We build assembly and packing cells, and our customers want to pick and place heavier parts over a wide table. We need a four-axis SCARA robot arm, driven from a separate cabinet that we already have; the yearly need is 200.

1. Payload 10 kg, gripper included, at 1,000 mm reach. Vertical stroke 200 mm.
2. It must work over at least 120° to each side and reach parts as close as 450 mm to its main axis.
3. The tool shaft must come down to 25 mm above the mounting face or lower.
4. Light parts (up to 2 kg): 25 mm up, 300 mm across, 25 mm down and back again in 0.7 s.
5. The tool turns at least 180° each way. A tool and part of 0.02 kg m² must turn 90° in 0.2 s.
6. Repeatability ±0.02 mm at the shaft's axis.
7. Mass at most 55 kg, so that two people with a hoist can set it.
8. Base within 320 x 250 mm, sockets included. Headroom is 1,250 mm above the mounting face, with every hose and cable.
9. Our plinths have four M10 threads on 198 x 195 mm, and two 6 mm pins midway along the 198 mm sides, 195 mm apart.
10. Our grippers clamp on a plain 25 mm shaft and need 35 mm of it.
11. Three 6 mm air lines and ten signal cores must reach the outer arm.
12. Supply 220 V, rated power 1,350 W. Dry indoor halls, IP40.
13. The load must not drop when power fails, and an operator must be able to free the vertical axis by hand control.
14. The wiring out to the arm must be replaceable without removing a motor.

The maker is a robot builder with machining, sheet metal and assembly in house, and regular suppliers for castings, forgings, profiles, plastics, printing, plating, electronics and catalogue drive parts.

---

**How the reach is split**

A SCARA has two arms turning about vertical axes, so gravity loads the joint bearings but not the motors. I split the metre into 600 and 400 mm. Two arms of 500 mm would fold closer, to 342 mm with 140° at the elbow, but the payload would then load the elbow with 49 N m instead of 39. With 600 and 400 mm the closest radius is √(600² + 400² + 2·600·400·cos 140°) = 390 mm, which is inside the 450 mm asked for.

The shoulder carries the most. I expect about 15 kg each for the inner arm and the forearm with its drives, and 3 kg for lift and shaft. At full reach that tilts the shoulder by 98 N m for the payload, 106 for the forearm and lift at the elbow, 45 for their overhang and 46 for the inner arm: about 295 N m at rest.

Repeatability picks the reducers. A planetary gearhead with 3 arcmin of play lets the tool wander 0.87 mm at 1 m. So both joints get strain wave units, 50:1, with crossed roller bearings built in: size 32 at the shoulder (580 N m of tilt allowed) and size 25 at the elbow (258 N m).

At full reach the loaded arm has about 25 kg m² about the shoulder. A 750 W servo gives 270 N m peak there, so 10.8 rad/s², or about 615°/s². About the elbow it is 3 kg m²; a 400 W servo gives 127 N m and 2,400°/s². Swing, weight and lift add up in the bearings, so the controller has to limit combined moves: the two joints' speeds, each as a share of its top speed, may add up to 100% at most, and the lift's acceleration falls from 17 to 2 m/s² as that sum rises. On these rules I estimate 568 N m at the shoulder and 196 at the elbow. The shoulder's margin is only 2%.

Each of these two motors sits on its joint's axis, screwed to a turned adapter that also holds the grease seal and centres the reducer. The shoulder motor goes in through the base's sole. The elbow motor stands in the forearm.

**Beams**

Base, inner arm and forearm each have one section along their length, so all three are 6063 extrusions, milled where things mate. Castings would need draft and cores for the same boxes. At 200 a year the inner arm alone uses 147 m of profile.

The inner arm is 82 mm high with an 18 mm floor and roof. That thickness holds the reducers' blind M5 and M4 threads and the 13 mm thread of each grease plug. It also makes the beam stiff: with I = 5.8 million mm⁴, 10 kg at the tool adds about 0.08 mm of sag from this beam.

**Lifting and turning one shaft**

A shaft with crossed screw and spline grooves would do both motions in a compact space, but then each turn of the tool also needs a correction from the lift. I separate them. A 16 mm ball screw moves a plate on a size 15 rail. The 25 mm spline shaft hangs from that plate in its own bearings, and a sleeve in the forearm turns it. The price is a tower that brings the rigid height to 767 mm.

Lift, shaft and payload weigh 125 N. A 150 W motor through a 1:1 belt and 10 mm lead gives 270 N rated and 540 N peak, and reaches 1 m/s at 6,000 rpm. Accelerating 12.8 kg upward at 17 m/s² takes 343 N, and much of the rest spins up screw and rotor, so 17 m/s² is the limit. The motor's brake holds 0.48 N m · 2π / 0.010 m = 302 N.

The tool is turned by a 100 W servo, a 10:1 gearhead and a 32 to 40 tooth belt: 12.5:1 in all, 2,880°/s and 9 N m peak. At 5:1 the rated tool would be about 160 times the rotor's inertia; at 12.5:1 it is 26 times. A quarter turn takes 2·√(1.57 · 0.021 / 9) = 0.12 s. The planetary gearhead is acceptable here, because its play doesn't move the shaft's axis. It does leave 2.4 arcmin at the tool, or 0.035 mm at 50 mm off axis.

The lift plate decides where the shaft runs. The sleeve's housing therefore floats by 0.5 mm in the forearm and is screwed fast only after the shaft has lined it up. The ball nut is tightened late for the same reason.

The lift's frame, upright, top plate and moving plate are milled from 6061. Pins locate the first three; the moving plate follows the rail. Pulleys, adapters and housing are turned. Flat caps, panels and motor plates are laser-cut. The three covers are moulded in PC-ABS with 3 mm walls and drafts of 0.6 to 1°, so that each tool needs only two halves.

**Twelve lines past two joints**

Three motor cables, three encoder cables, brake, earth, signals and three air tubes fit in a 27 mm circle. Taking them through the joints would push both motors off axis, with another belt or gear at each. I lead them over the top instead, in a 42 mm conduit between two standpipes with 30 mm bores. The conduit's ends are forced onto acetal sleeves, which turn in the standpipes and are held by snap rings. The base's pipe stands 148 mm behind the shoulder, clear of the arm's tail.

In the forearm a bent steel guard fences in the turning belt and leaves a lane along each wall for leads with their plugs on. A hatch underneath reaches the air fittings, the signal plug and the earth screw. The whole harness can be drawn out with every drive in place.

**Stops**

Brass posts meet polyurethane pads at 136.3° on the shoulder and 141° on the elbow. The shoulder's pad takes about 10 J, enough for teaching speed. A full swing carries several hundred joules, so the controller must watch place and speed on two channels and brake before the stop.

Polyurethane rings end the lift 2 mm past each end of its stroke. I estimate 3 kN when the loaded lift runs into the upper one at full speed. The top plate then pries about its rear edge: 3 kN · 64 / 19 / 2 = 5 kN on each of its two M5 screws, before preload. Both are of class 12.9, with a proof load of 13.8 kN each, and are to be tested.

**Order of assembly**

The inner arm gets both reducers on the bench, goes onto the base's adapter, and takes the motor from below. The lift is built and its belt set on the bench, then pinned to the forearm over the slack turning belt. Shaft and housing follow from below, the turning drive after that, and its belt is tensioned last. Then the forearm goes onto the elbow, and the harness goes in. Changing the turning belt later means taking out its drive, the shaft unit and the lift module, which is the worst service job on the arm.

**Against the brief**

1. Reach and stroke: met, 1,000 and 200 mm. The 10 kg aren't shown yet, even with combined moves limited as above: the shoulder's 568 of 580 N m rests on estimated masses. It has to be worked out again from weighed parts, with lower limits if it comes out over, and then tested.
2. Working range: met, ±136° and 390 mm.
3. Lowest shaft end: met, 11 mm above the mounting face.
4. Cycle: to be tested. An empty arm swinging on the elbow needs 2 · 0.19 s, and four lifts need 4 · 0.077 s: 0.69 s without overlap. A 2 kg part adds 2 · 0.4² = 0.32 kg m² to the elbow's 1.44, so a swing takes 0.21 s and the cycle 0.72 s, 0.02 s too long. Lift and swing must overlap by more than that, settling included; this path has to be worked out first.
5. Tool turn: met by calculation, ±360° and 0.12 s before settling.
6. Repeatability: to be tested. With the lift down, 270 mm of shaft stands below its nut and bends about 0.2 mm under 10 kg at 10.7 m/s², so it must settle first.
7. Mass: 50 kg by estimate, 5 kg under the limit; the first arm has to be weighed to show it.
8. Space: met. The base takes 283 x 220 mm with its sockets. The conduit crowns at 856 mm with the arms straight and rises as they fold; its 1.24 m length can't bring it above about 1,120 mm.
9. Plinth: met for the bolts, 198 x 195 mm. The two 6 mm pin holes are in place, but both are round and have only the general tolerance, ±0.5 mm on their 195 mm distance. Before release they need a fit and a closer position, and one must become a slot.
10. Gripper: met, with 42 mm of free, plain 25 mm shaft. A flat to set the tool's angle, from 29 to 41 mm above the tip, would leave only 29 mm plain, 6 mm too little. The stop collar's slit shows the angle instead: at zero it faces the tick on the sleeve's housing.
11. User lines: met, three tubes and ten cores.
12. Supply: 220 V met. Power depends on a limit: the motors' nameplates add up to 1,400 W, 50 W over, so the controller must cap the arm's continuous draw at 1,350 W, losses included. What this costs in pace has to be worked out. Whether the buyer's cabinet can drive these motors and keep all the limits above must be asked; no answer is in yet. IP40 is to be tested.
13. Holding: missed if the lift's belt breaks. It lies between brake and screw, so the load would come down. The 0.48 N m brake must move to the ball screw, with a sensor that drops it when the screw turns without the motor; the brake's seat, the sensor's circuit and the tower's height have to be worked out. With the belt whole, holding is met at rest, 302 N against 125 N; stopping from full speed is to be tested. A button on the forearm frees the brake; the load then sinks unless it is held. On the cabinet's 24 V alone the button would be dead in a power cut, so a 24 V battery of 1.2 Ah, sent with the arm for the cabinet, backs up its feed: about 4 hours at the brake's 0.3 A. The feed that holds the brake open in work has no battery and dies with the mains. The drive shorts the lift motor's windings whenever it is off, to slow the load.
14. Wiring: the layout allows it; to be tested on the first arm.

Cost has not been worked out.

**Next**

The model that follows doesn't yet have the brake on the ball screw, its sensor or the corrected pin holes in the base. Both steps hold up release.

1. Rework the lift, then cut its belt under 10 kg and time a hand-freed descent with the mains off.
2. Time the arm's cycles under the power limit.

design.py (build123d, millimetres) builds the pieces and their assembly, and ends with product, the parts list, where each made piece names the folder of its shop programs. Its other words: bodies: what moves as one, the first standing still; joins: how the copies of a body hold; joints: a tree, each at 0 in the pose drawn; couples: gears, screws, belts and cables; cables: drawn only; order: each copy with the way it comes from, and how far; show: about six seconds of the product at work; stands: false if it is held, hung or bolted down; mounted: what a wall, door or bench holds; yearly: how many are made in a year; spec: the ratings, loads, sizes and flows of such a product; aside: pushed off its place meanwhile; drives: what moves each axis; tools: tool points with their payload; unit: two parts of one bought reducer or screw; tolerances: datums, sizes and fits that matter, by piece. Part 1 of 4:

FILE: design.py
"""Four-axis SCARA robot: 10 kg payload, 1000 mm reach, 200 mm stroke."""

from math import asin, cos, degrees, pi, radians, sin, tan
from types import SimpleNamespace as Sizes

from build123d import *


def polar(radius, angle, centre=(0, 0)):
    return (centre[0] + radius * cos(radians(angle)), centre[1] + radius * sin(radians(angle)))


def circle_of(count, d, start=0, centre=(0, 0)):
    """Points of a bolt circle."""
    return [polar(d / 2, start + k * 360 / count, centre) for k in range(count)]


def mirrored(*points):
    """Each point and its twin across the middle plane."""
    return [(x, side * y) for x, y in points for side in (-1, 1)]


def grid(dx, dy, centre=(0, 0)):
    """The four corners of a hole pattern."""
    return [(centre[0] + i * dx / 2, centre[1] + j * dy / 2) for i, j in ((-1, -1), (1, -1), (1, 1), (-1, 1))]


# ---------------------------------------------------------------- Standards
PITCH = {3: 0.5, 4: 0.7, 5: 0.8, 6: 1, 8: 1.25, 10: 1.5}  # ISO 261 coarse
CLEAR = {3: 3.4, 4: 4.5, 5: 5.5, 6: 6.6, 8: 9, 10: 11}  # ISO 273 medium
COUNTERBORE = {4: 8, 5: 9.5, 6: 11, 8: 14, 10: 17}
HEAD = {3: 5.5, 4: 7, 5: 8.5, 6: 10, 8: 13, 10: 16}  # ISO 4762
SOCKET = {3: 2.5, 4: 3, 5: 4, 6: 5, 8: 6, 10: 8}
COUNTERSINK = 2.24  # ISO 10642 head, times the thread
CLINCH_HOLE = {3: 4.2, 6: 8.7}
KEY_SEAT = {3: 1.8, 4: 2.5, 5: 3, 6: 3.5}  # DIN 6885 depth in the shaft, by key width
LOCKNUTS = {12: Sizes(pitch=1, outer=21, height=7.6, slot=3), 20: Sizes(pitch=1, outer=32, height=9.6, slot=4),
            40: Sizes(pitch=1.5, outer=58, height=11, slot=6)}  # GUK 12 and 20, which lock themselves, and KMK 8
FIT = 0.03  # play of a pilot, taken off the shaft
PRESS, SLIP = 0.02, 0.02  # reamed this much under where a pin is pressed in, and over where a pin locates
LEAD_IN = 0.5
REAM_STOCK, REAM_RUN_OUT, DRILL_POINT = 0.2, 1.5, 0.3
O = [(0, 0)]

# ---------------------------------------------------------------- Axes
INNER_REACH, OUTER_REACH = 600, 400
J1_RANGE, J2_RANGE, J4_RANGE = 136, 140, 360
J1_STOP, J2_STOP = 136.3, 141  # where the posts meet the pads on their blocks
STROKE, STROKE_UP = 200, 3
OVERTRAVEL = 2  # to the lift buffers, which then give 10 more before any metal meets
PAYLOAD_KG = 10

# ---------------------------------------------------------------- Servo motors and reducers
# 80, 60 and 40 frame servos with their standard pilots, bolt circles and shafts
SERVO_750 = Sizes(frame=80, pilot=70, pilot_h=3, circle=90, screw=6, flange=10, shaft=19, shaft_l=35, key=6, key_l=16,
                  body=85, brake=0, encoder=25, rotor=42, rotor_l=45, plug=12)
SERVO_400 = Sizes(frame=60, pilot=50, pilot_h=3, circle=70, screw=5, flange=8, shaft=14, shaft_l=30, key=5, key_l=16,
                  body=65, brake=0, encoder=20, rotor=32, rotor_l=40, plug=11)
SERVO_100 = Sizes(frame=40, pilot=30, pilot_h=2.5, circle=46, screw=4, flange=5, shaft=8, shaft_l=25, key=3, key_l=14,
                  body=50, brake=0, encoder=18, rotor=18, rotor_l=30, plug=8)
SERVO_150_BRAKE = Sizes(**{**vars(SERVO_100), "body": 95, "brake": 34, "rotor_l": 42})
GEARHEAD = Sizes(ratio=10, length=48, shaft=12, shaft_l=28, key=4, key_l=14)
PLUG_L, KEY_END = 14, 2

# Hat-type strain wave units of sizes 32 and 25, whose circular spline and outer ring are the black rings at each joint.
# z = 0 is the circular spline's face toward the motor, and the output points up
SHOULDER = Sizes(servo=SERVO_750, ratio=50, length=42, ring=110, ring_t=18, outer=142, recess=90, cup=80, race=116, pilot=116, face_seal=121,
                 ring_circle=100, output_circle=132, screw=5, hub=30, seal=42,
                 adapter_t=20, adapter_grip=13, flange=138, flange_t=12, flange_z=5, body=114, chamber=60, motor_thread=12,
                 circle=125, count=12, flange_screw=6)
ELBOW = Sizes(servo=SERVO_400, ratio=50, length=34, ring=85, ring_t=14, outer=110, recess=67, cup=62, race=90, pilot=88, face_seal=93,
              ring_circle=77, output_circle=102, screw=4, hub=25, seal=35,
              adapter_t=16, adapter_grip=8, flange=107, flange_t=11, flange_z=0, body=86, chamber=44, motor_thread=9.5,
              circle=96, count=10, flange_screw=5)
HAT_T, DIAPHRAGM_T, RING_SCREW_THREAD, OUTPUT_THREAD, SEAL_W = 4, 0.8, 10, 12.5, 7
SPIGOT_FIT = 0.01  # least play of the h6 spigot that centres a circular spline on its motor
ADAPTER_SPIGOT_H, O_RING_CORD, O_GROOVE_W, O_GROOVE_DEPTH, O_GROOVE_Z = 5, 1.5, 2, 1.2, 1.2
CENTRING_SEAT, CENTRING_PROUD, CENTRING_WALL = 4, 2.5, 5  # the ring that centres a reducer on the inner arm
WAVE_HUB_GAP, WAVE_WEB = 4, 3
GREASE_PLUG = Sizes(thread=14, pitch=1.5, length=12, collar=19, collar_t=3, socket=6, washer=1.5, spot=24, spot_depth=1)  # DIN 908

# ---------------------------------------------------------------- Base, about the J1 axis on the floor
BASE_FRONT, BASE_REAR, BASE_H = -75, 169, 215
BASE_W, WAIST_W, BASE_CORNER = 170, 162, 5
WAIST_Z, SHOULDER_Z = 70, 150
FOOT_W, FOOT_T, FOOT_CHAMFER = 220, 18, 4
BASE_MID = (BASE_FRONT + BASE_REAR) / 2
FOOT_HOLE, FOOT_HOLES = 11, grid(198, 195, (BASE_MID, 0))  # for M10 floor bolts
FOOT_PIN, FOOT_PINS = 6, mirrored((BASE_MID, FOOT_HOLES[2][1]))
FLUTES, FLUTE_Z, FLUTE_PITCH, FLUTE_W, FLUTE_DEPTH = 11, 22, 4.5, 2, 1.2
BASE_ROOM_W, BASE_ROOF, BASE_ROOM_R = 134, 183, 6
PANEL_T, PANEL_Z = 4.76, 2
PANEL_SCREWS, PANEL_THREAD = grid(146, 193, (0, 108.5)), 10
SHOULDER_WELL = 140
BASE_PIPE = (148, 0)
BRACKET_SCREWS, BRACKET_SINK_D, BRACKET_SINK = mirrored((95, 50), (153, 50)), 14, 8
SOLE = Sizes(hole=114, cap=134, circle=124, sink=3.5)  # the J1 motor and the reducer's screws go in through the sole
EYE_THREAD, EYE_DEPTH, BASE_EYES, ARM_EYES = 8, 16, mirrored((124, 68)), mirrored((-400, 60))  # for DIN 580 lifting eyes
POST_D, POST_SEAT = 22, 22.1  # each post's foot is sunk into its beam, so that its screw takes no shear
# The shoulder's post squeezes its pad from 136.3 degrees and is on steel at 138.3, with the arm still 2.5 off the standpipe.
# That pad takes about 10 J: the loaded arm at teaching speed (0.8 J) with the drive pushing at its peak torque, or coasting at 50 deg/s.
# No pad that fits takes a full swing (620 J): the controller's two-channel watch on J1's place and speed brakes the arm before the stop.
# Each pad's middle is at x, where the post lands; the shoulder's lie in rebates under a steel lip
SHOULDER_PAD = Sizes(width=16, height=16, thickness=8, proud=2.3, corner=2.5, x=68, z=0, hardness="55 Shore D")
ELBOW_PAD = Sizes(width=14, height=18, thickness=3, proud=3, corner=0, x=58.3, z=2, hardness="92 Shore A")
PAD_HEADROOM = 0.5
SHOULDER_STOP = Sizes(post_r=91, post_l=36, post_sink=3, post_screw=10, post_grip=25, angle=J1_STOP, pad=SHOULDER_PAD,
                      inner=74, outer=95, height=23, screw=8, spread=20, sink=9)
ELBOW_STOP = Sizes(post_r=78, post_l=26, post_sink=2, post_screw=8, post_grip=18, angle=J2_STOP, pad=ELBOW_PAD,
                   inner=57, outer=75, height=21, screw=6, spread=15, sink=2)
STOP_DOWEL = Sizes(d=8, length=20, depth=11, at=[((SHOULDER_STOP.inner + SHOULDER_STOP.outer) / 2, 0)])  # takes the blow off the block's screws
STOP_THREAD = 14

# Connector panel, in (y, z)
POWER_AT, POWER_CUTOUT, POWER_HOLES, POWER_BACK = (32, 58), (52, 35), (70, 32), 14  # bulkhead housing size 6 B
DSUB_25 = Sizes(flange=53, holes=47, shell=39, rear=41.3, cutout=42.5, at=(32, 97))  # DB-25, DIN 41652, mounted from the front
DSUB_15 = Sizes(flange=39.2, holes=33.3, shell=25.3, rear=27.5, cutout=28.8, at=(-41, 80))  # DA-15, DIN 41652, mounted from the front
DSUB_H, DSUB_CUTOUT_H, DSUB_R, DSUB_BACK, JACK_POST_L = 10.7, 11.5, 2.5, 10, 5
AIR_AT, AIR_THREAD, AIR_BACK = [(-24 - 17 * k, 48) for k in range(3)], 12, 18  # M12 x 1 bulkheads
EARTH_OFFSET, EARTH_RELIEF_D, EARTH_RELIEF = 10.5, 14, 6  # the earth screw's tag and hole

# Harness bracket with encoder board and cells
BRACKET_T, BRACKET_R, BRACKET_W, BRACKET_DROP = 1.52, 1.5, 124, 81
BRACKET_FRONT, BRACKET_REAR, BRACKET_NOTCH = 78, 163, 38
BRACKET_MID = ((BRACKET_FRONT + BRACKET_REAR) / 2, 141)  # x and z of board and cell holder
BOARD_T, BOARD_R, BOARD_HOLE = 1.6, 2, 3.2
ENCODER_BOARD, ENCODER_BOARD_HOLES, STANDOFF_L = (80, 70), grid(71, 61), 8
ENCODER_PLUGS = {"J1": (-17, -8), "J2": (17, -8), "J3": (-17, 12), "J4": (17, 12), "link": (0, -27), "cells": (0, 28)}
CELL_D, CELL_L, CELL_PITCH, CELL_Z, HOLDER_EARS = 14.3, 50.3, 15.5, 9, [(-34, 0), (34, 0)]  # IEC R6 (AA) cells

# ---------------------------------------------------------------- Inner arm, about the J1 axis at its underside
ARM_Z = 253
ARM = Sizes(front=-667, rear=68, width=142, height=82, room_w=112, floor=18, roof=64, room_r=8, screws=grid(132, 72, (0, 41)))
BULGE, BEAM_CORNER = 4, 2.5
CAP_T, CAP_THREAD, TICK_L, TICK_W, TICK_DEPTH = 3.04, 9, 7, 1, 0.3
ACCESS = Sizes(hole=84, cap=104, circle=94, sink=CAP_T)
ACCESS_PLAY, ACCESS_THREAD, PRY_D, PRY_DEPTH, PRY_ANGLE = 0.8, 9, 10, 1.5, 60  # a notch lets a blade under each cap
ELBOW_AT = (-INNER_REACH, 0)

# ---------------------------------------------------------------- Forearm, about the J2 axis at its underside
FORE_Z = 363
FORE = Sizes(front=-457, rear=62, width=120, height=70, room_w=106, floor=12, roof=60, room_r=8, screws=grid(110, 60, (0, 35)))
QUILL_AT, FORE_PIPE = (-OUTER_REACH, 0), (-94, 0)
ELBOW_WELL = 108
ELBOW_SEAT = ARM_Z + ARM.height + ELBOW.length + ELBOW.adapter_t - ELBOW.flange_t - FORE_Z
WINDOW_W, WINDOW_REAR, POCKET_R = 72, -198, 10
LIFT_WINDOW = (-326, -278, -24, 43)
OUTLET_WINDOW = (-149, -126, -20, 20)
HATCH_AT, FORE_EARTH = (-150, 0), (-134, 25)  # a capped hatch in the underside reaches all that the harness ends on under the roof

# Belt guard: outside its legs, along each wall of the forearm, lies an open lane for the leads of J3 and J4 and their plugs
GUARD = Sizes(tip=-330, front=-276, rear=-207, half=33, top=38, arm_z=21, back_half=24, screws=[(-268, 0), (-218, 0)])
LANE_Y, LANE_Z = 43, 19
LANE_PLACES = {"power": (-2.7, 0), "encoder": (3, -1), "brake": (3, 4)}  # of the leads in a lane, outward and up

# Standpipes and conduit
PIPE_D, PIPE_H, PIPE_BORE, FLARE_D, FLARE_Z = 42, 135, 30, 49, 118
PIPE_THREAD, PIPE_PITCH, PIPE_SPIGOT, PIPE_TAP_DEPTH = 36, 1.5, 12, 16
CONDUIT_D, NECK_D, CONDUIT_Z = 42, 39, 152
# Each end of the conduit is forced over the ribbed tail of a sleeve, whose neck shows above the flare. The sleeve turns in the standpipe,
# with its collar between a ledge and a snap ring
SOCKET_D, SOCKET_Z, MOUTH_D, LEDGE_Z = 36, 77, 44, 128
SWIVEL = Sizes(play=0.3, foot=79.5, collar=43.5, collar_t=3, tail=36.5, tail_l=30, groove=35, groove_w=3, grooves=(9, 15, 21))
SNAP_RING = Sizes(groove=45.2, z=131.3, groove_w=1.7, thickness=1.5, width=2.3, gap=8)  # Seeger SB 44
RELEASE_W, RELEASE_Z = 5, 131  # a window in the flare's back, for a blade behind the ring and for a hook spanner
GROMMET_D, GROMMET_L, GROMMET_FLANGE, GROMMET_FLANGE_T = 31, 12, 35, 2  # squeezed into the bore, it grips the lines; the sleeve keeps it down

# Outlet block: its head overhangs the air fittings
OUTLET, OUTLET_HEAD, OUTLET_SEAM = (-150, -124, -30, 30), (-155, -126, -23, 23), 88
OUTLET_H, OUTLET_SCREWS, OUTLET_THREAD = 43, mirrored((-144, 25)), 11.5  # screwed on from below
PORT_YS, PORT_Z, PORT_X, PORT_THREAD, FITTING_L = (-13, 0, 13), 79, -142, 4.5, 14  # M5 air ports
USER_X, USER_Z, USER_POCKET_Z, USER_RECESS = -134, 106, 92, (-142, -118, -21.5, 21.5)  # the user's socket faces up, sunk in the top
USER_DUCT, BUTTON_DUCT = mirrored((-132, 6.5))
LEAD_SOCKET = Sizes(thread=8, pitch=1, thread_l=6, flats=10, collar_t=3, length=10)  # in the foot, wired to the user's socket: the harness plugs in here
DUCT_D, BUTTON_Z, BUTTON_D, BUTTON_THREAD, BUTTON_L = 7, 79, 8, 7, 12  # the brake release button sits in the far flank

# Moulded covers: the tower's tiers are given at its top, all else at its foot
COVER_WALL, COVER_BLEND, DRAFT, TOWER_DRAFT, COVER_SINK_D, COVER_PAD = 3, 1.5, 1, 0.6, 7.6, 5.5
LIMITER_D, LIMITER_L, LIMITER_PRESS = 6, 5, 0.05  # brass sleeves take the screws' load off the plastic
LIMITER_BORE, LIMITER_HEAD_D, LIMITER_TOP = 4.6, 7.2, LIMITER_L + 0.8
TOWER_TOP, TOWER_BACK, STEP_TOP, STEP_BACK = 404, -278, 175, -205
TOWER_TIERS = [Sizes(front=-448, width=102, corner=27), Sizes(front=-436, width=70, corner=21), Sizes(front=-433, width=64, corner=18)]
TOWER_SWEEP = [(-460, 106), (-400, 116), (-376, 125), (-357, 144), (-342, 169), (-332, 206), (-327, 270)]
TOWER_CREASE = [(-413, 166), (-397, 178), (-384, 203), (-373, 238), (-365, 288), (-358, 410)]
TOWER_EDGE, TOWER_CROWN, TIER_EDGE = 8, 12, 4.5
TOWER_FRONT_SCREWS, TOWER_REAR_SCREWS, TOWER_THREAD = mirrored((-445, 49)), mirrored((-200, 52)), 8.5
TOWER_PLINTH = Sizes(plan=[(-194, 58, 4), (-454, 58, 16)], height=20, screws=TOWER_FRONT_SCREWS + TOWER_REAR_SCREWS)
HOOD_PLAN, HOOD_NOSE, HOOD_H, HOOD_EDGE = [(41, 46, 10), (-32, 46, 10), (-60, 16, 10)], [(0, 20, 10), (-69, 20, 10)], 68, 8
HOOD_RAMP_X, HOOD_RAMP_ANGLE, HOOD_RAMP_EDGE = -33, 50, 4.5  # the shoulders fall toward the nose
HOOD_PLINTH = Sizes(plan=[(55, 55, 4), (-60, 55, 4)], height=10, screws=mirrored((-54, 49), (49, 49)))
SUMP_AT, SUMP_D, SUMP_FRONT, SUMP_CORNER, SUMP_H, SUMP_EDGE = (-305, 0), 92, -343, 7, 72, 4.5  # a round can, flat toward the quill
SUMP_PLINTH = Sizes(plan=[(-256, 48, 4), (-346, 48, 4)], height=10, screws=mirrored((-340, 42), (-262, 42)))

# Quill: a size 25 ball spline in a turning sleeve
QUILL_D, QUILL_BORE, QUILL_TIP, QUILL_TURN = 25, 11, -155, 225
SPLINE_NUT = Sizes(d=42, bottom=-82, flange=62, flange_z=-31, face=-22, pilot=6, circle=52, screw=5, grip=3.6, washer=1)
HOUSING_D, HOUSING_H = 90, 33
HOUSING_SPIGOT, HOUSING_TOP, HOUSING_CIRCLE, HOUSING_GRIP = 70, 19.5, 78, 27
HOUSING_FLOAT, HOUSING_HOLE = 1, 5  # the housing finds its place on the quill, with the lift down and the belt still slack, and is then screwed up
PULLEY_PLAY = 0.08
SLEEVE_BEARING = Sizes(bore=40, outer=62, width=12, shoulder=56, z=-7)  # 7908
RING_THREAD, RING_PITCH, RING_H, RING_BORE, RING_PINS, RING_PIN_D = 64, 1, 6, 52, circle_of(2, 57.5), 3
SLEEVE_BORE, SLEEVE_FLANGE_T, SLEEVE_SHOULDER, SLEEVE_TOP, SLEEVE_PITCH = 27, 8, 45, 49, LOCKNUTS[SLEEVE_BEARING.bore].pitch
SLEEVE_KEY = Sizes(shaft=SLEEVE_BEARING.bore, key=5, key_l=14, z=21)
COLLAR_D, COLLAR_H, COLLAR_Z, COLLAR_SLIT, COLLAR_SCREW_X, COLLAR_SEAT = 55, 15, -113, 2, 20, 7

# Belts: HTD 5M, set by their motor plates' jack screws to 38 N (lift) and 150 N (turn) a span; drawn as plain bands on the tooth tips
BELT_PITCH, BELT_T, PULLEY_FLANGE_T = 5, 1.14, 1.5
GROOVE_DEPTH, GROOVE_R, GROOVE_FLARE, TOOTH_TIP_R = 2.2, 1.65, 8, 0.48  # the HTD 5M groove: round root, flared flanks, rounded tips
LIFT_PULLEY = Sizes(teeth=20, face=11.5, flange=35, hub=22, hub_l=8, bore=8, web=2, recess=5, key=3, set_screw=True)
GEAR_PULLEY = Sizes(teeth=32, face=16, flange=54, hub=26, hub_l=8, bore=12, web=0, recess=0, key=4, set_screw=True)
QUILL_PULLEY = Sizes(teeth=40, face=16, flange=67, hub=49, hub_l=3, bore=40, web=0, recess=0, key=5, set_screw=False)
WEB_HOLE = 6  # a pulley's web stops on its shaft's end
PULLEY_RECESS_D = 20
LIFT_BELT_W, TURN_BELT_W, LIFT_PULLEY_Z, GEAR_PULLEY_Z = 10, 15, 52, 21
QUILL_PULLEY_Z = SLEEVE_BEARING.z + 2 * SLEEVE_BEARING.width + QUILL_PULLEY.hub_l + PULLEY_FLANGE_T + QUILL_PULLEY.face

# Drive frame under the tower
SCREW_AT, LIFT_MOTOR_AT, TURN_MOTOR_AT = (-352, 0), (-302, 0), (-240, 0)
DECK, DECK_TOP = (-376, -209, -47, 47), 92
TRAY, TRAY_BOTTOM, TRAY_FLOOR, TRAY_CORNER = (-368, -201, -35.5, 35.5), 39, 46, 7
BAY_FRONT, BAY_REAR, BAY_W, BAY_R, TUNNEL_REAR, TUNNEL_W, PULLEY_WELL = -335, -207, 64, 6.5, -278, 42, 57
FRAME_SCREWS, FRAME_DOWELS = mirrored((-366, 41.5), (-272, 41.5), (-218, 41.5)), [(-354, 41.5), (-260, 41.5)]
CABLE_WAYS, CABLE_WAY_D = mirrored((TURN_MOTOR_AT[0], 39)), 22
DECK_NOTCHES, DECK_NOTCH_D = mirrored((TURN_MOTOR_AT[0], 48)), 24
TENSION_PLATE, TENSION_T, TENSION_SLOTS, TENSION_TRAVEL = (56, 63), 4.76, (40, 50), 5
JACK_Z, SILL_TOP = TRAY_FLOOR + TENSION_T / 2, 56
LIFT_JACKS, LIFT_JACK_THREAD, LIFT_JACK_L = [(-27, JACK_Z), (27, JACK_Z)], 10, 45  # two M4 in the bay's front wall push the lift motor's plate
TURN_JACK, TURN_JACK_THREAD = [(0, JACK_Z)], 9  # an M3 through the sill at the bay's rear draws the gearhead's plate
DOWEL, DIAMOND_HEAD, DOWEL_L, DOWEL_DEPTH = 5, 7, 16, 9

# Lift
SCREW_D, SCREW_LEAD, SCREW_END = 16, 10, 44.5
BALL_NUT = Sizes(d=28, flange=48, flats=40, flange_t=10, circle=38, thread=12)  # DIN 69051 form B
BALL_NUT_BORE = 29  # the nut isn't piloted: it finds its place on the screw before its flange is screwed up
SCREW_BEARING = Sizes(bore=12, outer=28, width=8, shoulder=24, z=74)  # 7001
TOP_BEARING = Sizes(bore=10, outer=22, width=6, shoulder=19, z=393, end_play=0.5)  # 6900: tight on the screw, free to slide in the plate as they warm
TOP_SEAT = TOP_BEARING.outer + SLIP
LIFT_BEARING = Sizes(bore=20, outer=42, width=12, shoulder=36, z=338.5)  # 7004, a matched pair: clamped face to face, it has its preload
CLAMP_GAP = 0.5  # retainers bear on the outer rings and stand this far off their seats
RETAINER_D, RETAINER_T, RETAINER_CIRCLE, RETAINER_THREAD = 50, 6, 37, 11
BUFFER_D, BUFFER_BORE, LOWER_BUFFER_L, UPPER_BUFFER_L, BUFFER_SEAT, GLUE_GAP = 26, 18, 16, 24, 2, 0.1
UPRIGHT_BACK, UPRIGHT_FACE, UPRIGHT_TOP, RIB_T, RIB_FOOT, RIB_TIP = -288, -301.5, 389, 12, -332, -312
RIB_HEAD_T, RIB_HEAD_Z, RIB_RUN_OUT = 18, 369, 12  # the ribs' heads take the top plate's screws, well ahead of the heel that the upper buffer prises it about
UPRIGHT_SCREWS, UPRIGHT_DOWELS, UPRIGHT_GRIP, UPRIGHT_THREAD = mirrored((-324, 41), (-296, 41)), mirrored((-310, 41)), 15, 13
TOP_T, TOP_HALF, TOP_NOSE, TOP_SCREWS, TOP_DOWELS, TOP_GRIP = 10, 42, 17, mirrored((RIB_TIP + 5, 34)), mirrored((-295, 20)), 4.5
RAIL_W, RAIL_L, RAIL_X, RAIL_BOTTOM, RAIL_GRIP, RAIL_THREAD = 15, 290, -300, 98, 9, 8  # size 15 profile rail, tapped from behind
RAIL_SEAT = (-RAIL_W / 2, RAIL_W / 2 + 1)  # the rail is pushed against the -y edge
RAIL_SCREWS = [(0, RAIL_BOTTOM + 30 + 60 * k) for k in range(5)]
CARRIAGE = Sizes(width=47, height=24, length=61, flange_t=8, holes=(38, 30), thread=9.5)
LIFT_Z, LIFT_T, LIFT_W, LIFT_CORNER = 322, 40, 54, 12
LIFT_BACK = RAIL_X - CARRIAGE.height
LIFT_POSITION = 0.06  # the zone for the lift's bores and pin holes
CARRIAGE_SCREWS = grid(*CARRIAGE.holes, (0, LIFT_Z + LIFT_T / 2))
KEEPER_W, KEEPER_T, KEEPER_HOLES, KEEPER_THREAD = 53, 4.76, (38, 38), 10.5
BRAKE_BOARD, BRAKE_BOARD_HOLES, BRAKE_BOARD_Z, SPACER_L, BOARD_THREAD = (80, 44), grid(71, 35), 135, 12, 7  # a driver passes between upright and board
BRAKE_PLUGS = {"supply": (25, 11), "coil": (25, -1), "button": (25, -12)}  # JST XH 3, XH 2 and PH 2: each lead fits its own header only

# Lines through the conduit: diameter, colour, and place in the forearm's grommet
LINES = {
    "earth": (3, "green plastic", polar(EARTH_OFFSET, 0)),
    "J2 power": (5.5, "orange plastic", polar(10.5, 45)),
    "J3 power": (5.5, "orange plastic", polar(10.5, 90)),
    "J4 power": (5.5, "orange plastic", polar(10.5, 315)),
    "air 1": (6, "blue plastic", polar(10.5, 225)),
    "air 2": (6, "blue plastic", polar(10.5, 180)),
    "air 3": (6, "blue plastic", polar(10.5, 135)),
    "user": (5.5, "grey plastic", polar(10.5, 270)),
    "J2 encoder": (4.5, "black rubber", polar(3.9, 315)),
    "J3 encoder": (4.5, "black rubber", polar(3.9, 135)),
    "J4 encoder": (4.5, "black rubber", polar(3.9, 225)),
    "brake": (4.5, "grey plastic", polar(3.9, 45)),
}
# The conduit's arch: x, z and the slope on the way from base to forearm. It stands free between the standpipes,
# and is only drawn as following the inner arm
ARCH = [(88, 599, 121), (-355, 835, 180), (-648, 730, 229)]


# ================================================================ Features
def outline(*corners):
    """A flat shape through corners (x, y) or (x, y, radius)."""
    with BuildSketch() as sketch:
        Polygon(*[c[:2] for c in corners], align=None)
        for x, y, radius in (c for c in corners if len(c) > 2 and c[2]):
            fillet(sketch.vertices().sort_by_distance((x, y, 0))[0], radius)
    return sketch.sketch


def oblong(x0, x1, y0, y1, radius=0):
    return outline((x0, y0, radius), (x1, y0, radius), (x1, y1, radius), (x0, y1, radius))


def centred(width, height, radius=0, at=(0, 0)):
    return oblong(at[0] - width / 2, at[0] + width / 2, at[1] - height / 2, at[1] + height / 2, radius)


def symmetric(*corners):
    """A flat shape from the corners of its +y half."""
    return outline(*corners, *[(x, -y, *r) for x, y, *r in reversed(corners)])


def layer(shape, z0, z1, plane=Plane.XY, mode=Mode.ADD):
    """Extrudes a flat shape between two levels of a plane."""
    extrude(plane.offset(z0) * shape, amount=z1 - z0, dir=plane.z_dir, mode=mode)


def pocket(shape, z0, z1, plane=Plane.XY):
    layer(shape, z0, z1, plane, Mode.SUBTRACT)


def bosses(points, d, z0, z1, plane=Plane.XY, mode=Mode.ADD):
    with Locations(plane.offset((z0 + z1) / 2)), Locations(*points):
        Cylinder(d / 2, abs(z1 - z0), mode=mode)


def holes(points, d, z0, z1, plane=Plane.XY):
    bosses(points, d, z0, z1, plane, Mode.SUBTRACT)


def countersinks(points, d, top_d, face, way, plane=Plane.XY):
    """90 degree mouths on holes of d; way is +1 or -1, into the metal."""
    depth = (top_d - d) / 2
    with Locations(plane.offset(face + way * depth / 2)), Locations(*points):
        Cone(*(top_d / 2, d / 2)[::way], depth, mode=Mode.SUBTRACT)


def seats(points, d, face, bottom, plane=Plane.XY):
    """Fitted bores with a lead-in at the face."""
    holes(points, d, face, bottom, plane)
    countersinks(points, d, d + 2 * LEAD_IN, face, 1 if bottom > face else -1, plane)


def blind_dowel_holes(points, d, face, bottom, plane=Plane.XY):
    seats(points, d, face, bottom, plane)
    holes(points, reamer_drill(d), bottom, bottom + REAM_RUN_OUT * (1 if bottom > face else -1), plane)


def reamer_drill(d):
    return round(d - REAM_STOCK, 1)


def tapped(points, m, face, bottom, plane=Plane.XY):
    """Blind threads, drilled two pitches deeper."""
    holes(points, m, face, bottom, plane)
    holes(points, core(m), bottom, bottom + 2 * PITCH[m] * (1 if bottom > face else -1), plane)


def core(m):
    return round(m - PITCH[m] + 0.01, 1)


def counterbored(points, m, face, seat, far, plane=Plane.XY, d=None):
    holes(points, d or COUNTERBORE[m], face, seat, plane)
    holes(points, CLEAR[m], seat, far, plane)


def chamfered(profile):
    """A closed profile of (diameter, z) or (diameter, z, chamfer), with its chamfers drawn out."""
    points = []
    for before, (d, z, *size), after in zip(profile[-1:] + profile, profile, profile[1:] + profile[:1]):
        for other in (before, after) if size else ():
            way = Vector((other[0] - d) / 2, other[1] - z).normalized() * size[0]
            points.append((d + 2 * way.X, z + way.Y))
        points += [] if size else [(d, z)]
    return points


def turned(profile, mode=Mode.ADD):
    """Revolves a profile of diameters and heights about z."""
    revolve(Plane.XZ * outline(*[(d / 2, z) for d, z in chamfered(profile)]), Axis.Z, mode=mode)


def ring(bore, outer, z0, z1, edge=0):
    lead = (edge,) if edge else ()
    return [(bore, z0, *lead[:bool(bore)]), (outer, z0, *lead), (outer, z1, *lead), (bore, z1, *lead[:bool(bore)])]


def key_shape(s, z):
    return centred(s.key, s.key_l, s.key / 2 - 0.01, (0, z + s.key_l / 2))


def key_seat(s, z):
    """The seat of a DIN 6885 key on the +x side of a shaft, from z upward."""
    pocket(key_shape(s, z), s.shaft / 2 - KEY_SEAT[s.key], s.shaft / 2, Plane.YZ)


def keyway_top(bore, key):
    return bore / 2 - KEY_SEAT[key] + key + 0.2


def keyway(bore, key, z0, z1):
    pocket(oblong(0, keyway_top(bore, key), -key / 2, key / 2), z0, z1)


def hexagon(flats):
    return outline(*circle_of(6, flats / cos(pi / 6), 30))


# ================================================================ Base
def base_side(bottom):
    """Corners of the base's +y flank, from a height up to its top."""
    return [(WAIST_W / 2, bottom), (WAIST_W / 2, WAIST_Z), (BASE_W / 2, SHOULDER_Z), (BASE_W / 2, BASE_H, BASE_CORNER)]


def both_flanks(flank):
    return outline(*flank, *[(-y, *rest) for y, *rest in reversed(flank)])


def base_section():
    """The extruded section, in (y, z): foot, fluted flanks and one room."""
    with BuildSketch() as section:
        add(both_flanks([(FOOT_W / 2, 0), (FOOT_W / 2, FOOT_T, 1), *base_side(FOOT_T)]))
        with Locations((0, FLUTE_Z + (FLUTES - 1) * FLUTE_PITCH / 2)), GridLocations(WAIST_W, FLUTE_PITCH, 2, FLUTES):
            Rectangle(2 * FLUTE_DEPTH, FLUTE_W, mode=Mode.SUBTRACT)
        add(oblong(-BASE_ROOM_W / 2, BASE_ROOM_W / 2, FOOT_T, BASE_ROOF, BASE_ROOM_R), mode=Mode.SUBTRACT)
    return section.sketch


def foot_plan():
    c, y = FOOT_CHAMFER, FOOT_W / 2
    return symmetric((BASE_REAR, y - c), (BASE_REAR - c, y), (BASE_FRONT + c, y), (BASE_FRONT, y - c))


def stop_screws(stop, centre=(0, 0)):
    return [polar((stop.inner + stop.outer) / 2, side * stop.spread, centre) for side in (-1, 1)]


def flange_screws(j):
    return circle_of(j.count, j.circle, 180 / j.count)


def access_screws(a, centre=(0, 0)):
    return circle_of(3, a.circle, 0, centre)


def pry_notch(a, centre=(0, 0)):
    return [polar(a.cap / 2, PRY_ANGLE, centre)]


def access_opening(a, centre, face, way, wall):
    """A hole through a wall, with the seat for its cap."""
    seat = face + way * a.sink
    holes([centre], a.hole, face, face + way * wall)
    holes([centre], a.cap + ACCESS_PLAY, face, seat)
    holes(pry_notch(a, centre), PRY_D, face, seat + way * PRY_DEPTH)
    tapped(access_screws(a, centre), 3, seat, seat + way * ACCESS_THREAD)


SHOULDER_SEAT = ARM_Z - SHOULDER.length - SHOULDER.adapter_t + SHOULDER.flange_z


def make_base_body():
    with BuildPart() as part:
        layer(base_section(), BASE_FRONT, BASE_REAR, Plane.YZ)
        layer(foot_plan(), 0, BASE_H, mode=Mode.INTERSECT)
        holes(FOOT_HOLES, FOOT_HOLE, 0, FOOT_T)
        seats(FOOT_PINS, FOOT_PIN, 0, FOOT_T)
        seats(O, SHOULDER_WELL, BASE_H, SHOULDER_SEAT)
        seats(O, SHOULDER.body, SHOULDER_SEAT, BASE_ROOF)
        holes(flange_screws(SHOULDER), SHOULDER.flange_screw, SHOULDER_SEAT, BASE_ROOF - BASE_ROOM_R)
        access_opening(SOLE, (0, 0), 0, 1, FOOT_T)
        tapped(BASE_EYES, EYE_THREAD, BASE_H, BASE_H - EYE_DEPTH)
        tapped(stop_screws(SHOULDER_STOP), SHOULDER_STOP.screw, BASE_H, BASE_H - STOP_THREAD)
        blind_dowel_holes(STOP_DOWEL.at, STOP_DOWEL.d - PRESS, BASE_H, BASE_H - STOP_DOWEL.depth)
        holes([BASE_PIPE], PIPE_THREAD, BASE_H, BASE_H - PIPE_TAP_DEPTH)
        holes([BASE_PIPE], PIPE_THREAD - PIPE_PITCH, BASE_H, BASE_ROOF)
        counterbored(BRACKET_SCREWS, 6, BASE_H, BASE_H - BRACKET_SINK, BASE_ROOF, d=BRACKET_SINK_D)
        holes([BASE_PIPE], EARTH_RELIEF_D, 0, EARTH_RELIEF)
        holes([BASE_PIPE], 4, EARTH_RELIEF, FOOT_T)
        tapped(PANEL_SCREWS, 4, BASE_FRONT, BASE_FRONT + PANEL_THREAD, Plane.YZ)
        tapped(PANEL_SCREWS, 4, BASE_REAR, BASE_REAR - PANEL_THREAD, Plane.YZ)
    return part.part


def panel_shape():
    flank = base_side(PANEL_Z)
    return both_flanks([(*flank[0], BASE_CORNER), *flank[1:]])


def screwed_plate(shape, thickness, points, m):
    """A flat cover with countersunk holes in its upper face."""
    layer(shape, 0, thickness)
    holes(points, CLEAR[m], 0, thickness)
    countersinks(points, CLEAR[m], COUNTERSINK * m, thickness, -1)


def make_front_panel():
    with BuildPart() as part:
        screwed_plate(panel_shape(), PANEL_T, PANEL_SCREWS, 4)
    return part.part


def dsub_screws(s, at):
    return [(at[0] + side * s.holes / 2, at[1]) for side in (-1, 1)]


def panel_cutouts():
    return [centred(*POWER_CUTOUT, 2, POWER_AT), *[centred(s.cutout, DSUB_CUTOUT_H, DSUB_R, s.at) for s in (DSUB_25, DSUB_15)]]


DSUB_SCREWS = dsub_screws(DSUB_25, DSUB_25.at) + dsub_screws(DSUB_15, DSUB_15.at)


def make_connector_panel():
    with BuildPart() as part:
        screwed_plate(panel_shape(), PANEL_T, PANEL_SCREWS, 4)
        for cutout in panel_cutouts():
            pocket(cutout, 0, PANEL_T)
        holes(grid(*POWER_HOLES, POWER_AT), 4, 0, PANEL_T)
        holes(DSUB_SCREWS, 3, 0, PANEL_T)
        holes(AIR_AT, AIR_THREAD, 0, PANEL_T)
    return part.part


def shifted(points, by):
    return [(x + by[0], y + by[1]) for x, y in points]


def bracket_notch():
    return oblong(BASE_PIPE[0] - BRACKET_NOTCH / 2, BRACKET_REAR + 20, -BRACKET_NOTCH / 2, BRACKET_NOTCH / 2, 12)


def make_harness_bracket():
    y, low, t = BRACKET_W / 2, BASE_ROOF - BRACKET_DROP, BRACKET_T
    with BuildPart() as part:
        layer(both_flanks([(y, low), (y, BASE_ROOF, BRACKET_R + t)]), BRACKET_FRONT, BRACKET_REAR, Plane.YZ)
        pocket(both_flanks([(y - t, low), (y - t, BASE_ROOF - t, BRACKET_R)]), BRACKET_FRONT, BRACKET_REAR, Plane.YZ)
        pocket(bracket_notch(), BASE_ROOF - t, BASE_ROOF)
        holes(BRACKET_SCREWS, CLINCH_HOLE[6], BASE_ROOF - t, BASE_ROOF)
        holes(shifted(ENCODER_BOARD_HOLES, BRACKET_MID), CLINCH_HOLE[3], -y, -y + t, Plane.XZ)
        holes(shifted(HOLDER_EARS, BRACKET_MID), CLINCH_HOLE[3], y - t, y, Plane.XZ)
    return part.part


def bare_board(size, mounting_holes):
    with BuildPart() as part:
        layer(centred(*size, BOARD_R), 0, BOARD_T)
        holes(mounting_holes, BOARD_HOLE, 0, BOARD_T)
    return part.part


def make_encoder_board():
    return bare_board(ENCODER_BOARD, ENCODER_BOARD_HOLES)


def make_brake_board():
    return bare_board(BRAKE_BOARD, BRAKE_BOARD_HOLES)


def pad_face(stop):
    """From the block's middle to where the post first touches a pad."""
    return polar(stop.post_r, 180 - stop.angle)[1] - POST_D / 2


def stop_half(stop):
    """From the block's middle to the flat end that carries a pad."""
    return pad_face(stop) - stop.pad.proud


def pad_rebates(stop):
    """Each backs a pad and shoulders it the way the post slides; it runs out at the block's end and inner flank."""
    pad, back = stop.pad, pad_face(stop) - stop.pad.thickness
    return [oblong(pad.x - pad.width, pad.x + pad.width / 2, *sorted((side * back, side * (back + pad.width))), pad.corner) for side in (-1, 1)]


def stop_plan(stop):
    """A piece of a ring between two parallel ends."""
    with BuildSketch() as plan:
        Circle(stop.outer)
        Circle(stop.inner, mode=Mode.SUBTRACT)
        add(oblong(0, stop.outer + 1, -stop_half(stop), stop_half(stop)), mode=Mode.INTERSECT)
        fillet(plan.vertices().filter_by(lambda corner: abs(corner.Y) > 1), 1)
    return plan.sketch


def stop_block(stop):
    layer(stop_plan(stop), 0, stop.height)
    counterbored(stop_screws(stop), stop.screw, stop.height, stop.height - stop.sink, 0)
    pocket(oblong(0, stop.outer + 1, -TICK_W / 2, TICK_W / 2), stop.height - TICK_DEPTH, stop.height)  # at zero it faces the tick on the arm's rear cap


def make_shoulder_stop_block():
    with BuildPart() as part:
        stop_block(SHOULDER_STOP)
        for rebate in pad_rebates(SHOULDER_STOP):
            pocket(rebate, 0, SHOULDER_PAD.height + PAD_HEADROOM)
        blind_dowel_holes(STOP_DOWEL.at, STOP_DOWEL.d + SLIP, 0, STOP_DOWEL.depth)
    return part.part


def make_elbow_stop_block():
    with BuildPart() as part:
        stop_block(ELBOW_STOP)
    return part.part


def post_profile(stop):
    hole, sink, foot = CLEAR[stop.post_screw], COUNTERBORE[stop.post_screw], -stop.post_sink
    return [(hole, foot), (POST_D, foot, LEAD_IN), (POST_D, stop.post_l, LEAD_IN), (sink, stop.post_l, LEAD_IN), (sink, stop.post_grip), (hole, stop.post_grip)]


def post_seat(stop, floor):
    """In a beam's underside."""
    seats([(-stop.post_r, 0)], POST_SEAT, 0, stop.post_sink)
    holes([(-stop.post_r, 0)], stop.post_screw, 0, floor)


def revolved(profile):
    with BuildPart() as part:
        turned(profile)
    return part.part


def make_shoulder_stop_post():
    return revolved(post_profile(SHOULDER_STOP))


def make_elbow_stop_post():
    return revolved(post_profile(ELBOW_STOP))


PIPE_RELIEF = Sizes(d=PIPE_THREAD - 2.4, width=3)
PIPE_PROFILE = [(PIPE_BORE, -PIPE_SPIGOT, 0.8), (PIPE_THREAD, -PIPE_SPIGOT, 1.2), (PIPE_THREAD, -PIPE_RELIEF.width),
                (PIPE_RELIEF.d, -PIPE_RELIEF.width), (PIPE_RELIEF.d, 0), (PIPE_D, 0), (PIPE_D, FLARE_Z), (FLARE_D, PIPE_H - 2),
                (FLARE_D, PIPE_H, LEAD_IN), (MOUTH_D, PIPE_H, 0.8), (MOUTH_D, LEDGE_Z), (SOCKET_D, LEDGE_Z, 0.8), (SOCKET_D, SOCKET_Z), (PIPE_BORE, SOCKET_Z, 1)]
SWIVEL_TOP = CONDUIT_Z + SWIVEL.tail_l
SWIVEL_PROFILE = [(PIPE_BORE, SWIVEL.foot, 0.8), (SOCKET_D - SWIVEL.play, SWIVEL.foot, 0.8), (SOCKET_D - SWIVEL.play, LEDGE_Z), (SWIVEL.collar, LEDGE_Z, 0.3),
                  (SWIVEL.collar, LEDGE_Z + SWIVEL.collar_t), (NECK_D, LEDGE_Z + SWIVEL.collar_t), (NECK_D, CONDUIT_Z), (SWIVEL.tail, CONDUIT_Z),
                  (SWIVEL.tail, SWIVEL_TOP, 1.2), (PIPE_BORE, SWIVEL_TOP, 1.2)]
SWIVEL_GROOVES = [(CONDUIT_Z + z, CONDUIT_Z + z + SWIVEL.groove_w) for z in SWIVEL.grooves]


def make_standpipe():
    with BuildPart() as part:
        turned(PIPE_PROFILE)
        turned(ring(PIPE_BORE, SNAP_RING.groove, SNAP_RING.z, SNAP_RING.z + SNAP_RING.groove_w), Mode.SUBTRACT)
        pocket(oblong(0, FLARE_D, -RELEASE_W / 2, RELEASE_W / 2), RELEASE_Z, PIPE_H)
    return part.part


def make_conduit_swivel():
    with BuildPart() as part:
        turned(SWIVEL_PROFILE)
        for levels in SWIVEL_GROOVES:
            turned(ring(SWIVEL.groove, NECK_D, *levels), Mode.SUBTRACT)
    return part.part


# ================================================================ Shoulder and elbow joints
def ring_screws(j):
    """Through adapter and circular spline into the bearing's inner ring."""
    return circle_of(16, j.ring_circle, 180 / 16)


def motor_screws(s, centre=(0, 0)):
    return circle_of(4, s.circle, 45, centre)


def output_screws(j, centre=(0, 0)):
    return circle_of(12, j.output_circle, 15, centre)


def seal_z(j):
    return j.servo.pilot_h + 0.2


def adapter_profile(j):
    """From the motor's face up. Outside: the flange, the pilot for base or forearm, and the spigot that enters the reducer;
    inside: the motor's pilot recess, the seal's seat and the grease chamber."""
    s, t, top, seal_top, flange_top = j.servo, j.adapter_t, j.adapter_t + ADAPTER_SPIGOT_H, seal_z(j) + SEAL_W, j.flange_z + j.flange_t
    below, above = ([(j.body - FIT, 0, LEAD_IN), (j.body - FIT, j.flange_z)], j.ring) if j.flange_z else ([], j.body - FIT)
    return [(s.pilot, 0, LEAD_IN), *below, (j.flange, j.flange_z, LEAD_IN), (j.flange, flange_top, LEAD_IN), (above, flange_top), (above, t, LEAD_IN),
            (j.recess - SPIGOT_FIT, t), (j.recess - SPIGOT_FIT, top, 0.8), (j.chamber, top, LEAD_IN), (j.chamber, seal_top + 1.2), (j.hub + 4, seal_top + 1.2),
            (j.hub + 4, seal_top), (j.seal, seal_top), (j.seal, seal_z(j), LEAD_IN), (s.pilot, seal_z(j))]


def motor_adapter(j):
    groove_z = j.adapter_t + O_GROOVE_Z
    with BuildPart() as part:
        turned(adapter_profile(j))
        turned(ring(j.recess - 2 * O_GROOVE_DEPTH, j.recess, groove_z, groove_z + O_GROOVE_W), Mode.SUBTRACT)
        counterbored(ring_screws(j), j.screw, 0, j.adapter_t - j.adapter_grip, j.adapter_t, d=HEAD[j.screw] + 0.5)
        holes(flange_screws(j), CLEAR[j.flange_screw], j.flange_z, j.flange_z + j.flange_t)
        tapped(motor_screws(j.servo), j.servo.screw, 0, j.motor_thread)
    return part.part


def make_shoulder_motor_adapter():
    return motor_adapter(SHOULDER)


def make_elbow_motor_adapter():
    return motor_adapter(ELBOW)


def centring_profile(j):
    """z = 0 is the inner arm's face: bonded into the arm below it, and in the flexspline's pilot above."""
    return ring(j.pilot - 2 * CENTRING_WALL, j.pilot - FIT, -CENTRING_SEAT, CENTRING_PROUD, LEAD_IN)


def make_shoulder_centring_ring():
    return revolved(centring_profile(SHOULDER))


def make_elbow_centring_ring():
    return revolved(centring_profile(ELBOW))


# ================================================================ Arms
def beam_shape(b):
    """A beam's outline, in (y, z): flat top and bottom, bulging flanks."""
    with BuildSketch() as shape:
        with BuildLine():
            for side in (-1, 1):
                ThreePointArc((side * b.width / 2, 0), (side * (b.width / 2 + BULGE), b.height / 2), (side * b.width / 2, b.height))
            for z in (0, b.height):
                Line((-b.width / 2, z), (b.width / 2, z))
        make_face()
        fillet(shape.vertices(), BEAM_CORNER)
    return shape.sketch


def beam_section(b):
    with BuildSketch() as section:
        add(beam_shape(b))
        add(oblong(-b.room_w / 2, b.room_w / 2, b.floor, b.roof, b.room_r), mode=Mode.SUBTRACT)
    return section.sketch


def beam(b):
    layer(beam_section(b), b.front, b.rear, Plane.YZ)
    tapped(b.screws, 3, b.front, b.front + CAP_THREAD, Plane.YZ)
    tapped(b.screws, 3, b.rear, b.rear - CAP_THREAD, Plane.YZ)


def arm_end(j, centre, face, way):
    """One end of the inner arm: the reducer's seat on one face, and from the other the way to its grease plug and the motor's shaft screw."""
    inner = face + way * ARM.floor
    seats([centre], j.pilot, face, face + way * CENTRING_SEAT)
    tapped(output_screws(j, centre), j.screw, face, face + way * OUTPUT_THREAD)
    holes([centre], GREASE_PLUG.thread, face, inner)
    holes([centre], GREASE_PLUG.spot, inner - way * GREASE_PLUG.spot_depth, inner)
    access_opening(ACCESS, centre, face + way * ARM.height, -way, ARM.floor)


def make_inner_arm_beam():
    with BuildPart() as part:
        beam(ARM)
        arm_end(SHOULDER, (0, 0), 0, 1)
        arm_end(ELBOW, ELBOW_AT, ARM.height, -1)
        post_seat(SHOULDER_STOP, ARM.floor)
        tapped(ARM_EYES, EYE_THREAD, ARM.height, ARM.height - EYE_DEPTH)
        holes(stop_screws(ELBOW_STOP, ELBOW_AT), ELBOW_STOP.screw, ARM.roof, ARM.height)
    return part.part


def end_cap(b):
    with BuildPart() as part:
        screwed_plate(beam_shape(b), CAP_T, b.screws, 3)
        pocket(oblong(-TICK_W / 2, TICK_W / 2, 0, TICK_L), CAP_T - TICK_DEPTH, CAP_T)  # the tick on the arm's centre line
    return part.part


def make_inner_arm_cap():
    return end_cap(ARM)


def make_forearm_cap():
    return end_cap(FORE)


def disc(d, at=(0, 0)):
    with BuildSketch() as shape, Locations(at):
        Circle(d / 2)
    return shape.sketch

def round_cap(a):
    with BuildPart() as part:
        screwed_plate(disc(a.cap), CAP_T, access_screws(a), 3)
    return part.part


def make_access_cap():
    return round_cap(ACCESS)


def make_sole_cap():
    return round_cap(SOLE)


def drive_window():
    half = WINDOW_W / 2
    with BuildSketch() as window:
        add(symmetric((WINDOW_REAR, half, POCKET_R), (QUILL_AT[0], half)))
        add(disc(WINDOW_W, QUILL_AT))
    return window.sketch


HOUSING_SCREWS = circle_of(6, HOUSING_CIRCLE, 30)


def make_forearm_beam():
    top, inside = FORE.height, FORE.height / 2
    with BuildPart() as part:
        beam(FORE)
        holes(O, ELBOW_WELL, ELBOW_SEAT, top)
        seats(O, ELBOW.body, ELBOW_SEAT, 0)
        holes(flange_screws(ELBOW), ELBOW.flange_screw, 0, ELBOW_SEAT)
        pocket(drive_window(), inside, top)
        holes(CABLE_WAYS, CABLE_WAY_D, inside, top)
        pocket(oblong(*OUTLET_WINDOW, 5), inside, top)
        holes([FORE_PIPE], PIPE_THREAD, inside, top)
        holes(FRAME_SCREWS, 5, inside, top)
        seats(FRAME_DOWELS, DOWEL - PRESS, top, inside)
        holes(HOOD_PLINTH.screws + TOWER_FRONT_SCREWS + [FORE_EARTH], 4, inside, top)
        holes(OUTLET_SCREWS, CLEAR[4], inside, top)
        tapped(TOWER_REAR_SCREWS, 4, top, top - TOWER_THREAD)
        seats([QUILL_AT], HOUSING_SPIGOT, 0, inside)
        pocket(oblong(*LIFT_WINDOW, POCKET_R), 0, inside)
        holes(shifted(HOUSING_SCREWS, QUILL_AT) + SUMP_PLINTH.screws + GUARD.screws, 4, 0, inside)
        access_opening(ACCESS, HATCH_AT, 0, 1, FORE.floor)
        post_seat(ELBOW_STOP, inside)
    return part.part


GUARD_RELIEF = GUARD.rear - BRACKET_R - 2 * BRACKET_T  # where the side legs end, short of the rear leg's bend


def make_belt_guard():
    g, t, r, foot = GUARD, BRACKET_T, BRACKET_R, FORE.floor
    with BuildPart() as part:
        layer(both_flanks([(g.half + t, g.top), (g.half + t, foot, r + t)]), g.tip, GUARD_RELIEF, Plane.YZ)
        pocket(both_flanks([(g.half, g.top), (g.half, foot + t, r)]), g.tip, GUARD_RELIEF, Plane.YZ)
        pocket(oblong(g.tip, g.front, foot, g.arm_z), -WINDOW_W, WINDOW_W, Plane.XZ)
        layer(outline((GUARD_RELIEF, foot), (g.rear + t, foot, r + t), (g.rear + t, g.top), (g.rear, g.top), (g.rear, foot + t, r), (GUARD_RELIEF, foot + t)),
              -g.back_half, g.back_half, Plane.XZ)
        holes(g.screws, CLEAR[4], foot, foot + t)
    return part.part


USER_SCREWS = mirrored((USER_X, DSUB_15.holes / 2))


def user_pocket():
    return centred(DSUB_CUTOUT_H, DSUB_15.cutout, DSUB_R, (USER_X, 0))


def make_outlet_block():
    front, foot, top = OUTLET[0], FORE.height, FORE.height + OUTLET_H
    side_ports, foot_ports = [(y, PORT_Z) for y in PORT_YS], [(PORT_X, y) for y in PORT_YS]
    with BuildPart() as part:
        layer(oblong(*OUTLET, 2), foot, OUTLET_SEAM)
        layer(oblong(*OUTLET_HEAD, 1), OUTLET_SEAM, top)
        tapped(OUTLET_SCREWS, 4, foot, foot + OUTLET_THREAD)
        holes(side_ports, 5, front, front + PORT_THREAD, Plane.YZ)
        holes(side_ports, core(5), front, PORT_X, Plane.YZ)
        holes(foot_ports, 5, foot, foot + PORT_THREAD)
        holes(foot_ports, core(5), foot, PORT_Z + 4)
        pocket(oblong(*USER_RECESS, 4), USER_Z, top)
        pocket(user_pocket(), USER_POCKET_Z, USER_Z)
        tapped(USER_SCREWS, 3, USER_Z, USER_Z - 6)
        holes([USER_DUCT, BUTTON_DUCT], DUCT_D, foot, USER_POCKET_Z)
        holes([USER_DUCT], LEAD_SOCKET.thread, foot, foot + LEAD_SOCKET.thread_l + 2)
        holes([(BUTTON_DUCT[0], BUTTON_Z)], BUTTON_D - 1, -OUTLET[3], -BUTTON_DUCT[1], Plane.XZ)
        holes([(BUTTON_DUCT[0], BUTTON_Z)], BUTTON_D, -OUTLET[3], BUTTON_L - OUTLET[3], Plane.XZ)
    return part.part


# ================================================================ Covers
SLOPE = tan(radians(TOWER_DRAFT))


def drafted(shape, z0, z1, angle=DRAFT, mode=Mode.ADD):
    """Extrudes a flat shape upward, narrowing by the draft."""
    with BuildPart() as block:
        layer(shape, z0, z1)
        draft(block.faces().sort_by(Axis.Z)[1:-1], Plane.XY.offset(z0), angle)
    add(block.part, mode=mode)


def inset_plan(plan, inset):
    return offset(plan, -inset, mode=Mode.PRIVATE) if inset else plan


def tier_plan(size, inset, rear):
    """A tier's outline at the tower's foot."""
    more = SLOPE * (TOWER_TOP - FORE.height) - inset
    return symmetric((rear, size.width / 2 + more), (size.front - more, size.width / 2 + more, size.corner + more))


def tier(size, inset):
    """One of the tower's narrow tiers, which ends inside the wide one."""
    with BuildPart() as block:
        drafted(tier_plan(size, inset, TOWER_BACK - 15), FORE.height, TOWER_TOP - inset, TOWER_DRAFT)
        fillet(block.edges().group_by(Axis.Z)[-1].sort_by(Axis.X)[:-1], TIER_EDGE - inset)
    return block.part


def tower_body(inset):
    """The tower's three tiers as one solid; with an inset, the room inside."""
    wide, middle, slim = TOWER_TIERS
    foot, top, back, half = FORE.height, TOWER_TOP - inset, TOWER_BACK - inset, wide.width / 2 - inset
    step_top, step_back, last = STEP_TOP - inset, STEP_BACK - inset, len(TOWER_SWEEP) - 1
    sweep = [(x + inset * sin(k / last * pi / 2), z - inset * cos(k / last * pi / 2)) for k, (x, z) in enumerate(TOWER_SWEEP)]
    crease = [(x + inset, z - inset) for x, z in TOWER_CREASE]
    brow, nook = (sweep[-1][0] + 2 * SLOPE * (top - sweep[-1][1]), top), (back + SLOPE * (top - step_top), step_top)
    with BuildPart() as column:
        with BuildSketch(Plane.XZ) as side:
            with BuildLine():
                Spline(*sweep, tangents=[(1, 0.12), (2 * SLOPE, 1)])
                Polyline(sweep[-1], brow, (back, top), nook, (step_back, step_top),
                         (step_back + SLOPE * (step_top - foot), foot), (sweep[0][0], foot), sweep[0])
            make_face()
            for corner, radius in ((brow, 7 - inset), ((back, top), 8 - inset), (nook, 8 + inset), ((step_back, step_top), 10 - inset)):
                fillet(side.vertices().sort_by_distance((*corner, 0))[0], radius)
        extrude(amount=wide.width, both=True)
        drafted(tier_plan(wide, inset, STEP_BACK + 10), foot, top + 1, TOWER_DRAFT, Mode.INTERSECT)
        flanks = [face for face in column.faces() if abs(face.normal_at().Z - sin(radians(TOWER_DRAFT))) < 1e-4 and face.center().X < back]
        fillet([edge for face in flanks for edge in face.edges() if edge.bounding_box().min.Z > foot + 1 or edge.bounding_box().min.X > back], TOWER_EDGE - inset)
        layer(both_flanks([(half + 5, foot), (half + 0.5, top + 0.5, TOWER_CROWN - inset)]), sweep[0][0], STEP_BACK + 10, Plane.YZ, Mode.INTERSECT)
    with BuildPart() as band:
        with BuildSketch(Plane.XZ):
            with BuildLine():
                Spline(*crease[:-1], tangents=[(1, 0), (Vector(crease[-1]) - Vector(crease[-2])).normalized()], tangent_scalars=(1, 1))
                Polyline(*crease[-2:], (back, crease[-1][1]), (back, foot), (sweep[0][0], foot), (sweep[0][0], crease[0][1]), crease[0])
            make_face()
        extrude(amount=half, both=True)
        add(tier(middle, inset), mode=Mode.INTERSECT)
    with BuildPart() as body:
        add(tier(slim, inset))
        add([band.part, column.part])
    return body.part


def cup_body(plan, height, edge, inset):
    """A drafted block with rounded top edges; with an inset, the room inside."""
    with BuildPart() as body:
        drafted(inset_plan(plan, inset), 0, height - inset)
        fillet(body.edges().group_by(Axis.Z)[-1], edge - inset)
    return body.part


def hood_body(inset):
    crest = (HOOD_RAMP_X + inset / sin(radians(HOOD_RAMP_ANGLE)), HOOD_H)
    toe = polar(-HOOD_H, HOOD_RAMP_ANGLE, crest)
    with BuildPart() as body:
        add(cup_body(symmetric(*HOOD_PLAN), HOOD_H, HOOD_EDGE, inset))
        pocket(outline(crest, (toe[0], HOOD_H), toe), -HOOD_H, HOOD_H, Plane.XZ)
        ramp = body.faces().filter_by(lambda face: abs(face.normal_at().Z - cos(radians(HOOD_RAMP_ANGLE))) < 1e-4)[0]
        fillet(ramp.edges(), HOOD_RAMP_EDGE - inset)
        add(cup_body(symmetric(*HOOD_NOSE), HOOD_H, HOOD_EDGE, inset))
    return body.part


def sump_body(inset):
    with BuildSketch() as plan:
        add(disc(SUMP_D, SUMP_AT))
        add(oblong(SUMP_FRONT, 0, -SUMP_D, SUMP_D), mode=Mode.INTERSECT)
        fillet(plan.vertices().group_by(Axis.X)[0], SUMP_CORNER)
    return cup_body(plan.sketch, SUMP_H, SUMP_EDGE, inset)


def cover_skin(body, plinth, foot):
    """A cover as one solid, with its plinth and sunk screw holes."""
    sink, ledge_z = plinth.height - LIMITER_L, foot + plinth.height
    with BuildPart() as skin:
        drafted(symmetric(*plinth.plan), foot, ledge_z)
        add(body(0))
        ledge = [edge for face in skin.faces() if abs(face.center().Z - ledge_z) < 0.001 for edge in face.edges()]
        walls = [edge for face in skin.faces() if face.bounding_box().max.Z > ledge_z + 1 for edge in face.edges()]
        fillet([edge for edge in ledge if edge in walls], COVER_BLEND)
        holes(plinth.screws, LIMITER_D - LIMITER_PRESS, foot, foot + LIMITER_L)
        with Locations(Plane.XY.offset(foot + LIMITER_L + sink / 2)), Locations(*plinth.screws):
            Cone(COVER_SINK_D / 2, COVER_SINK_D / 2 + tan(radians(DRAFT)) * sink, sink, mode=Mode.SUBTRACT)
    return skin.part


def cover_room(body, plinth, foot):
    """The room under a cover; it passes round a pad for each screw."""
    (rear, half, _), (front, _, _) = plinth.plan
    front_x, rear_x = (extreme(x for x, _ in plinth.screws) for extreme in (min, max))
    front_y, rear_y = (max(y for x, y in plinth.screws if x == at) - COVER_PAD for at in (front_x, rear_x))
    rear, half, front, round_pad = rear - COVER_WALL, half - COVER_WALL, front + COVER_WALL, COVER_PAD - 1
    with BuildPart() as room:
        drafted(symmetric((rear, rear_y, 1), (rear_x - COVER_PAD, rear_y, round_pad), (rear_x - COVER_PAD, half, 1),
                          (front_x + COVER_PAD, half, 1), (front_x + COVER_PAD, front_y, round_pad), (front, front_y, 1)), foot, foot + plinth.height - COVER_WALL)
        add(body(COVER_WALL))
    return room.part
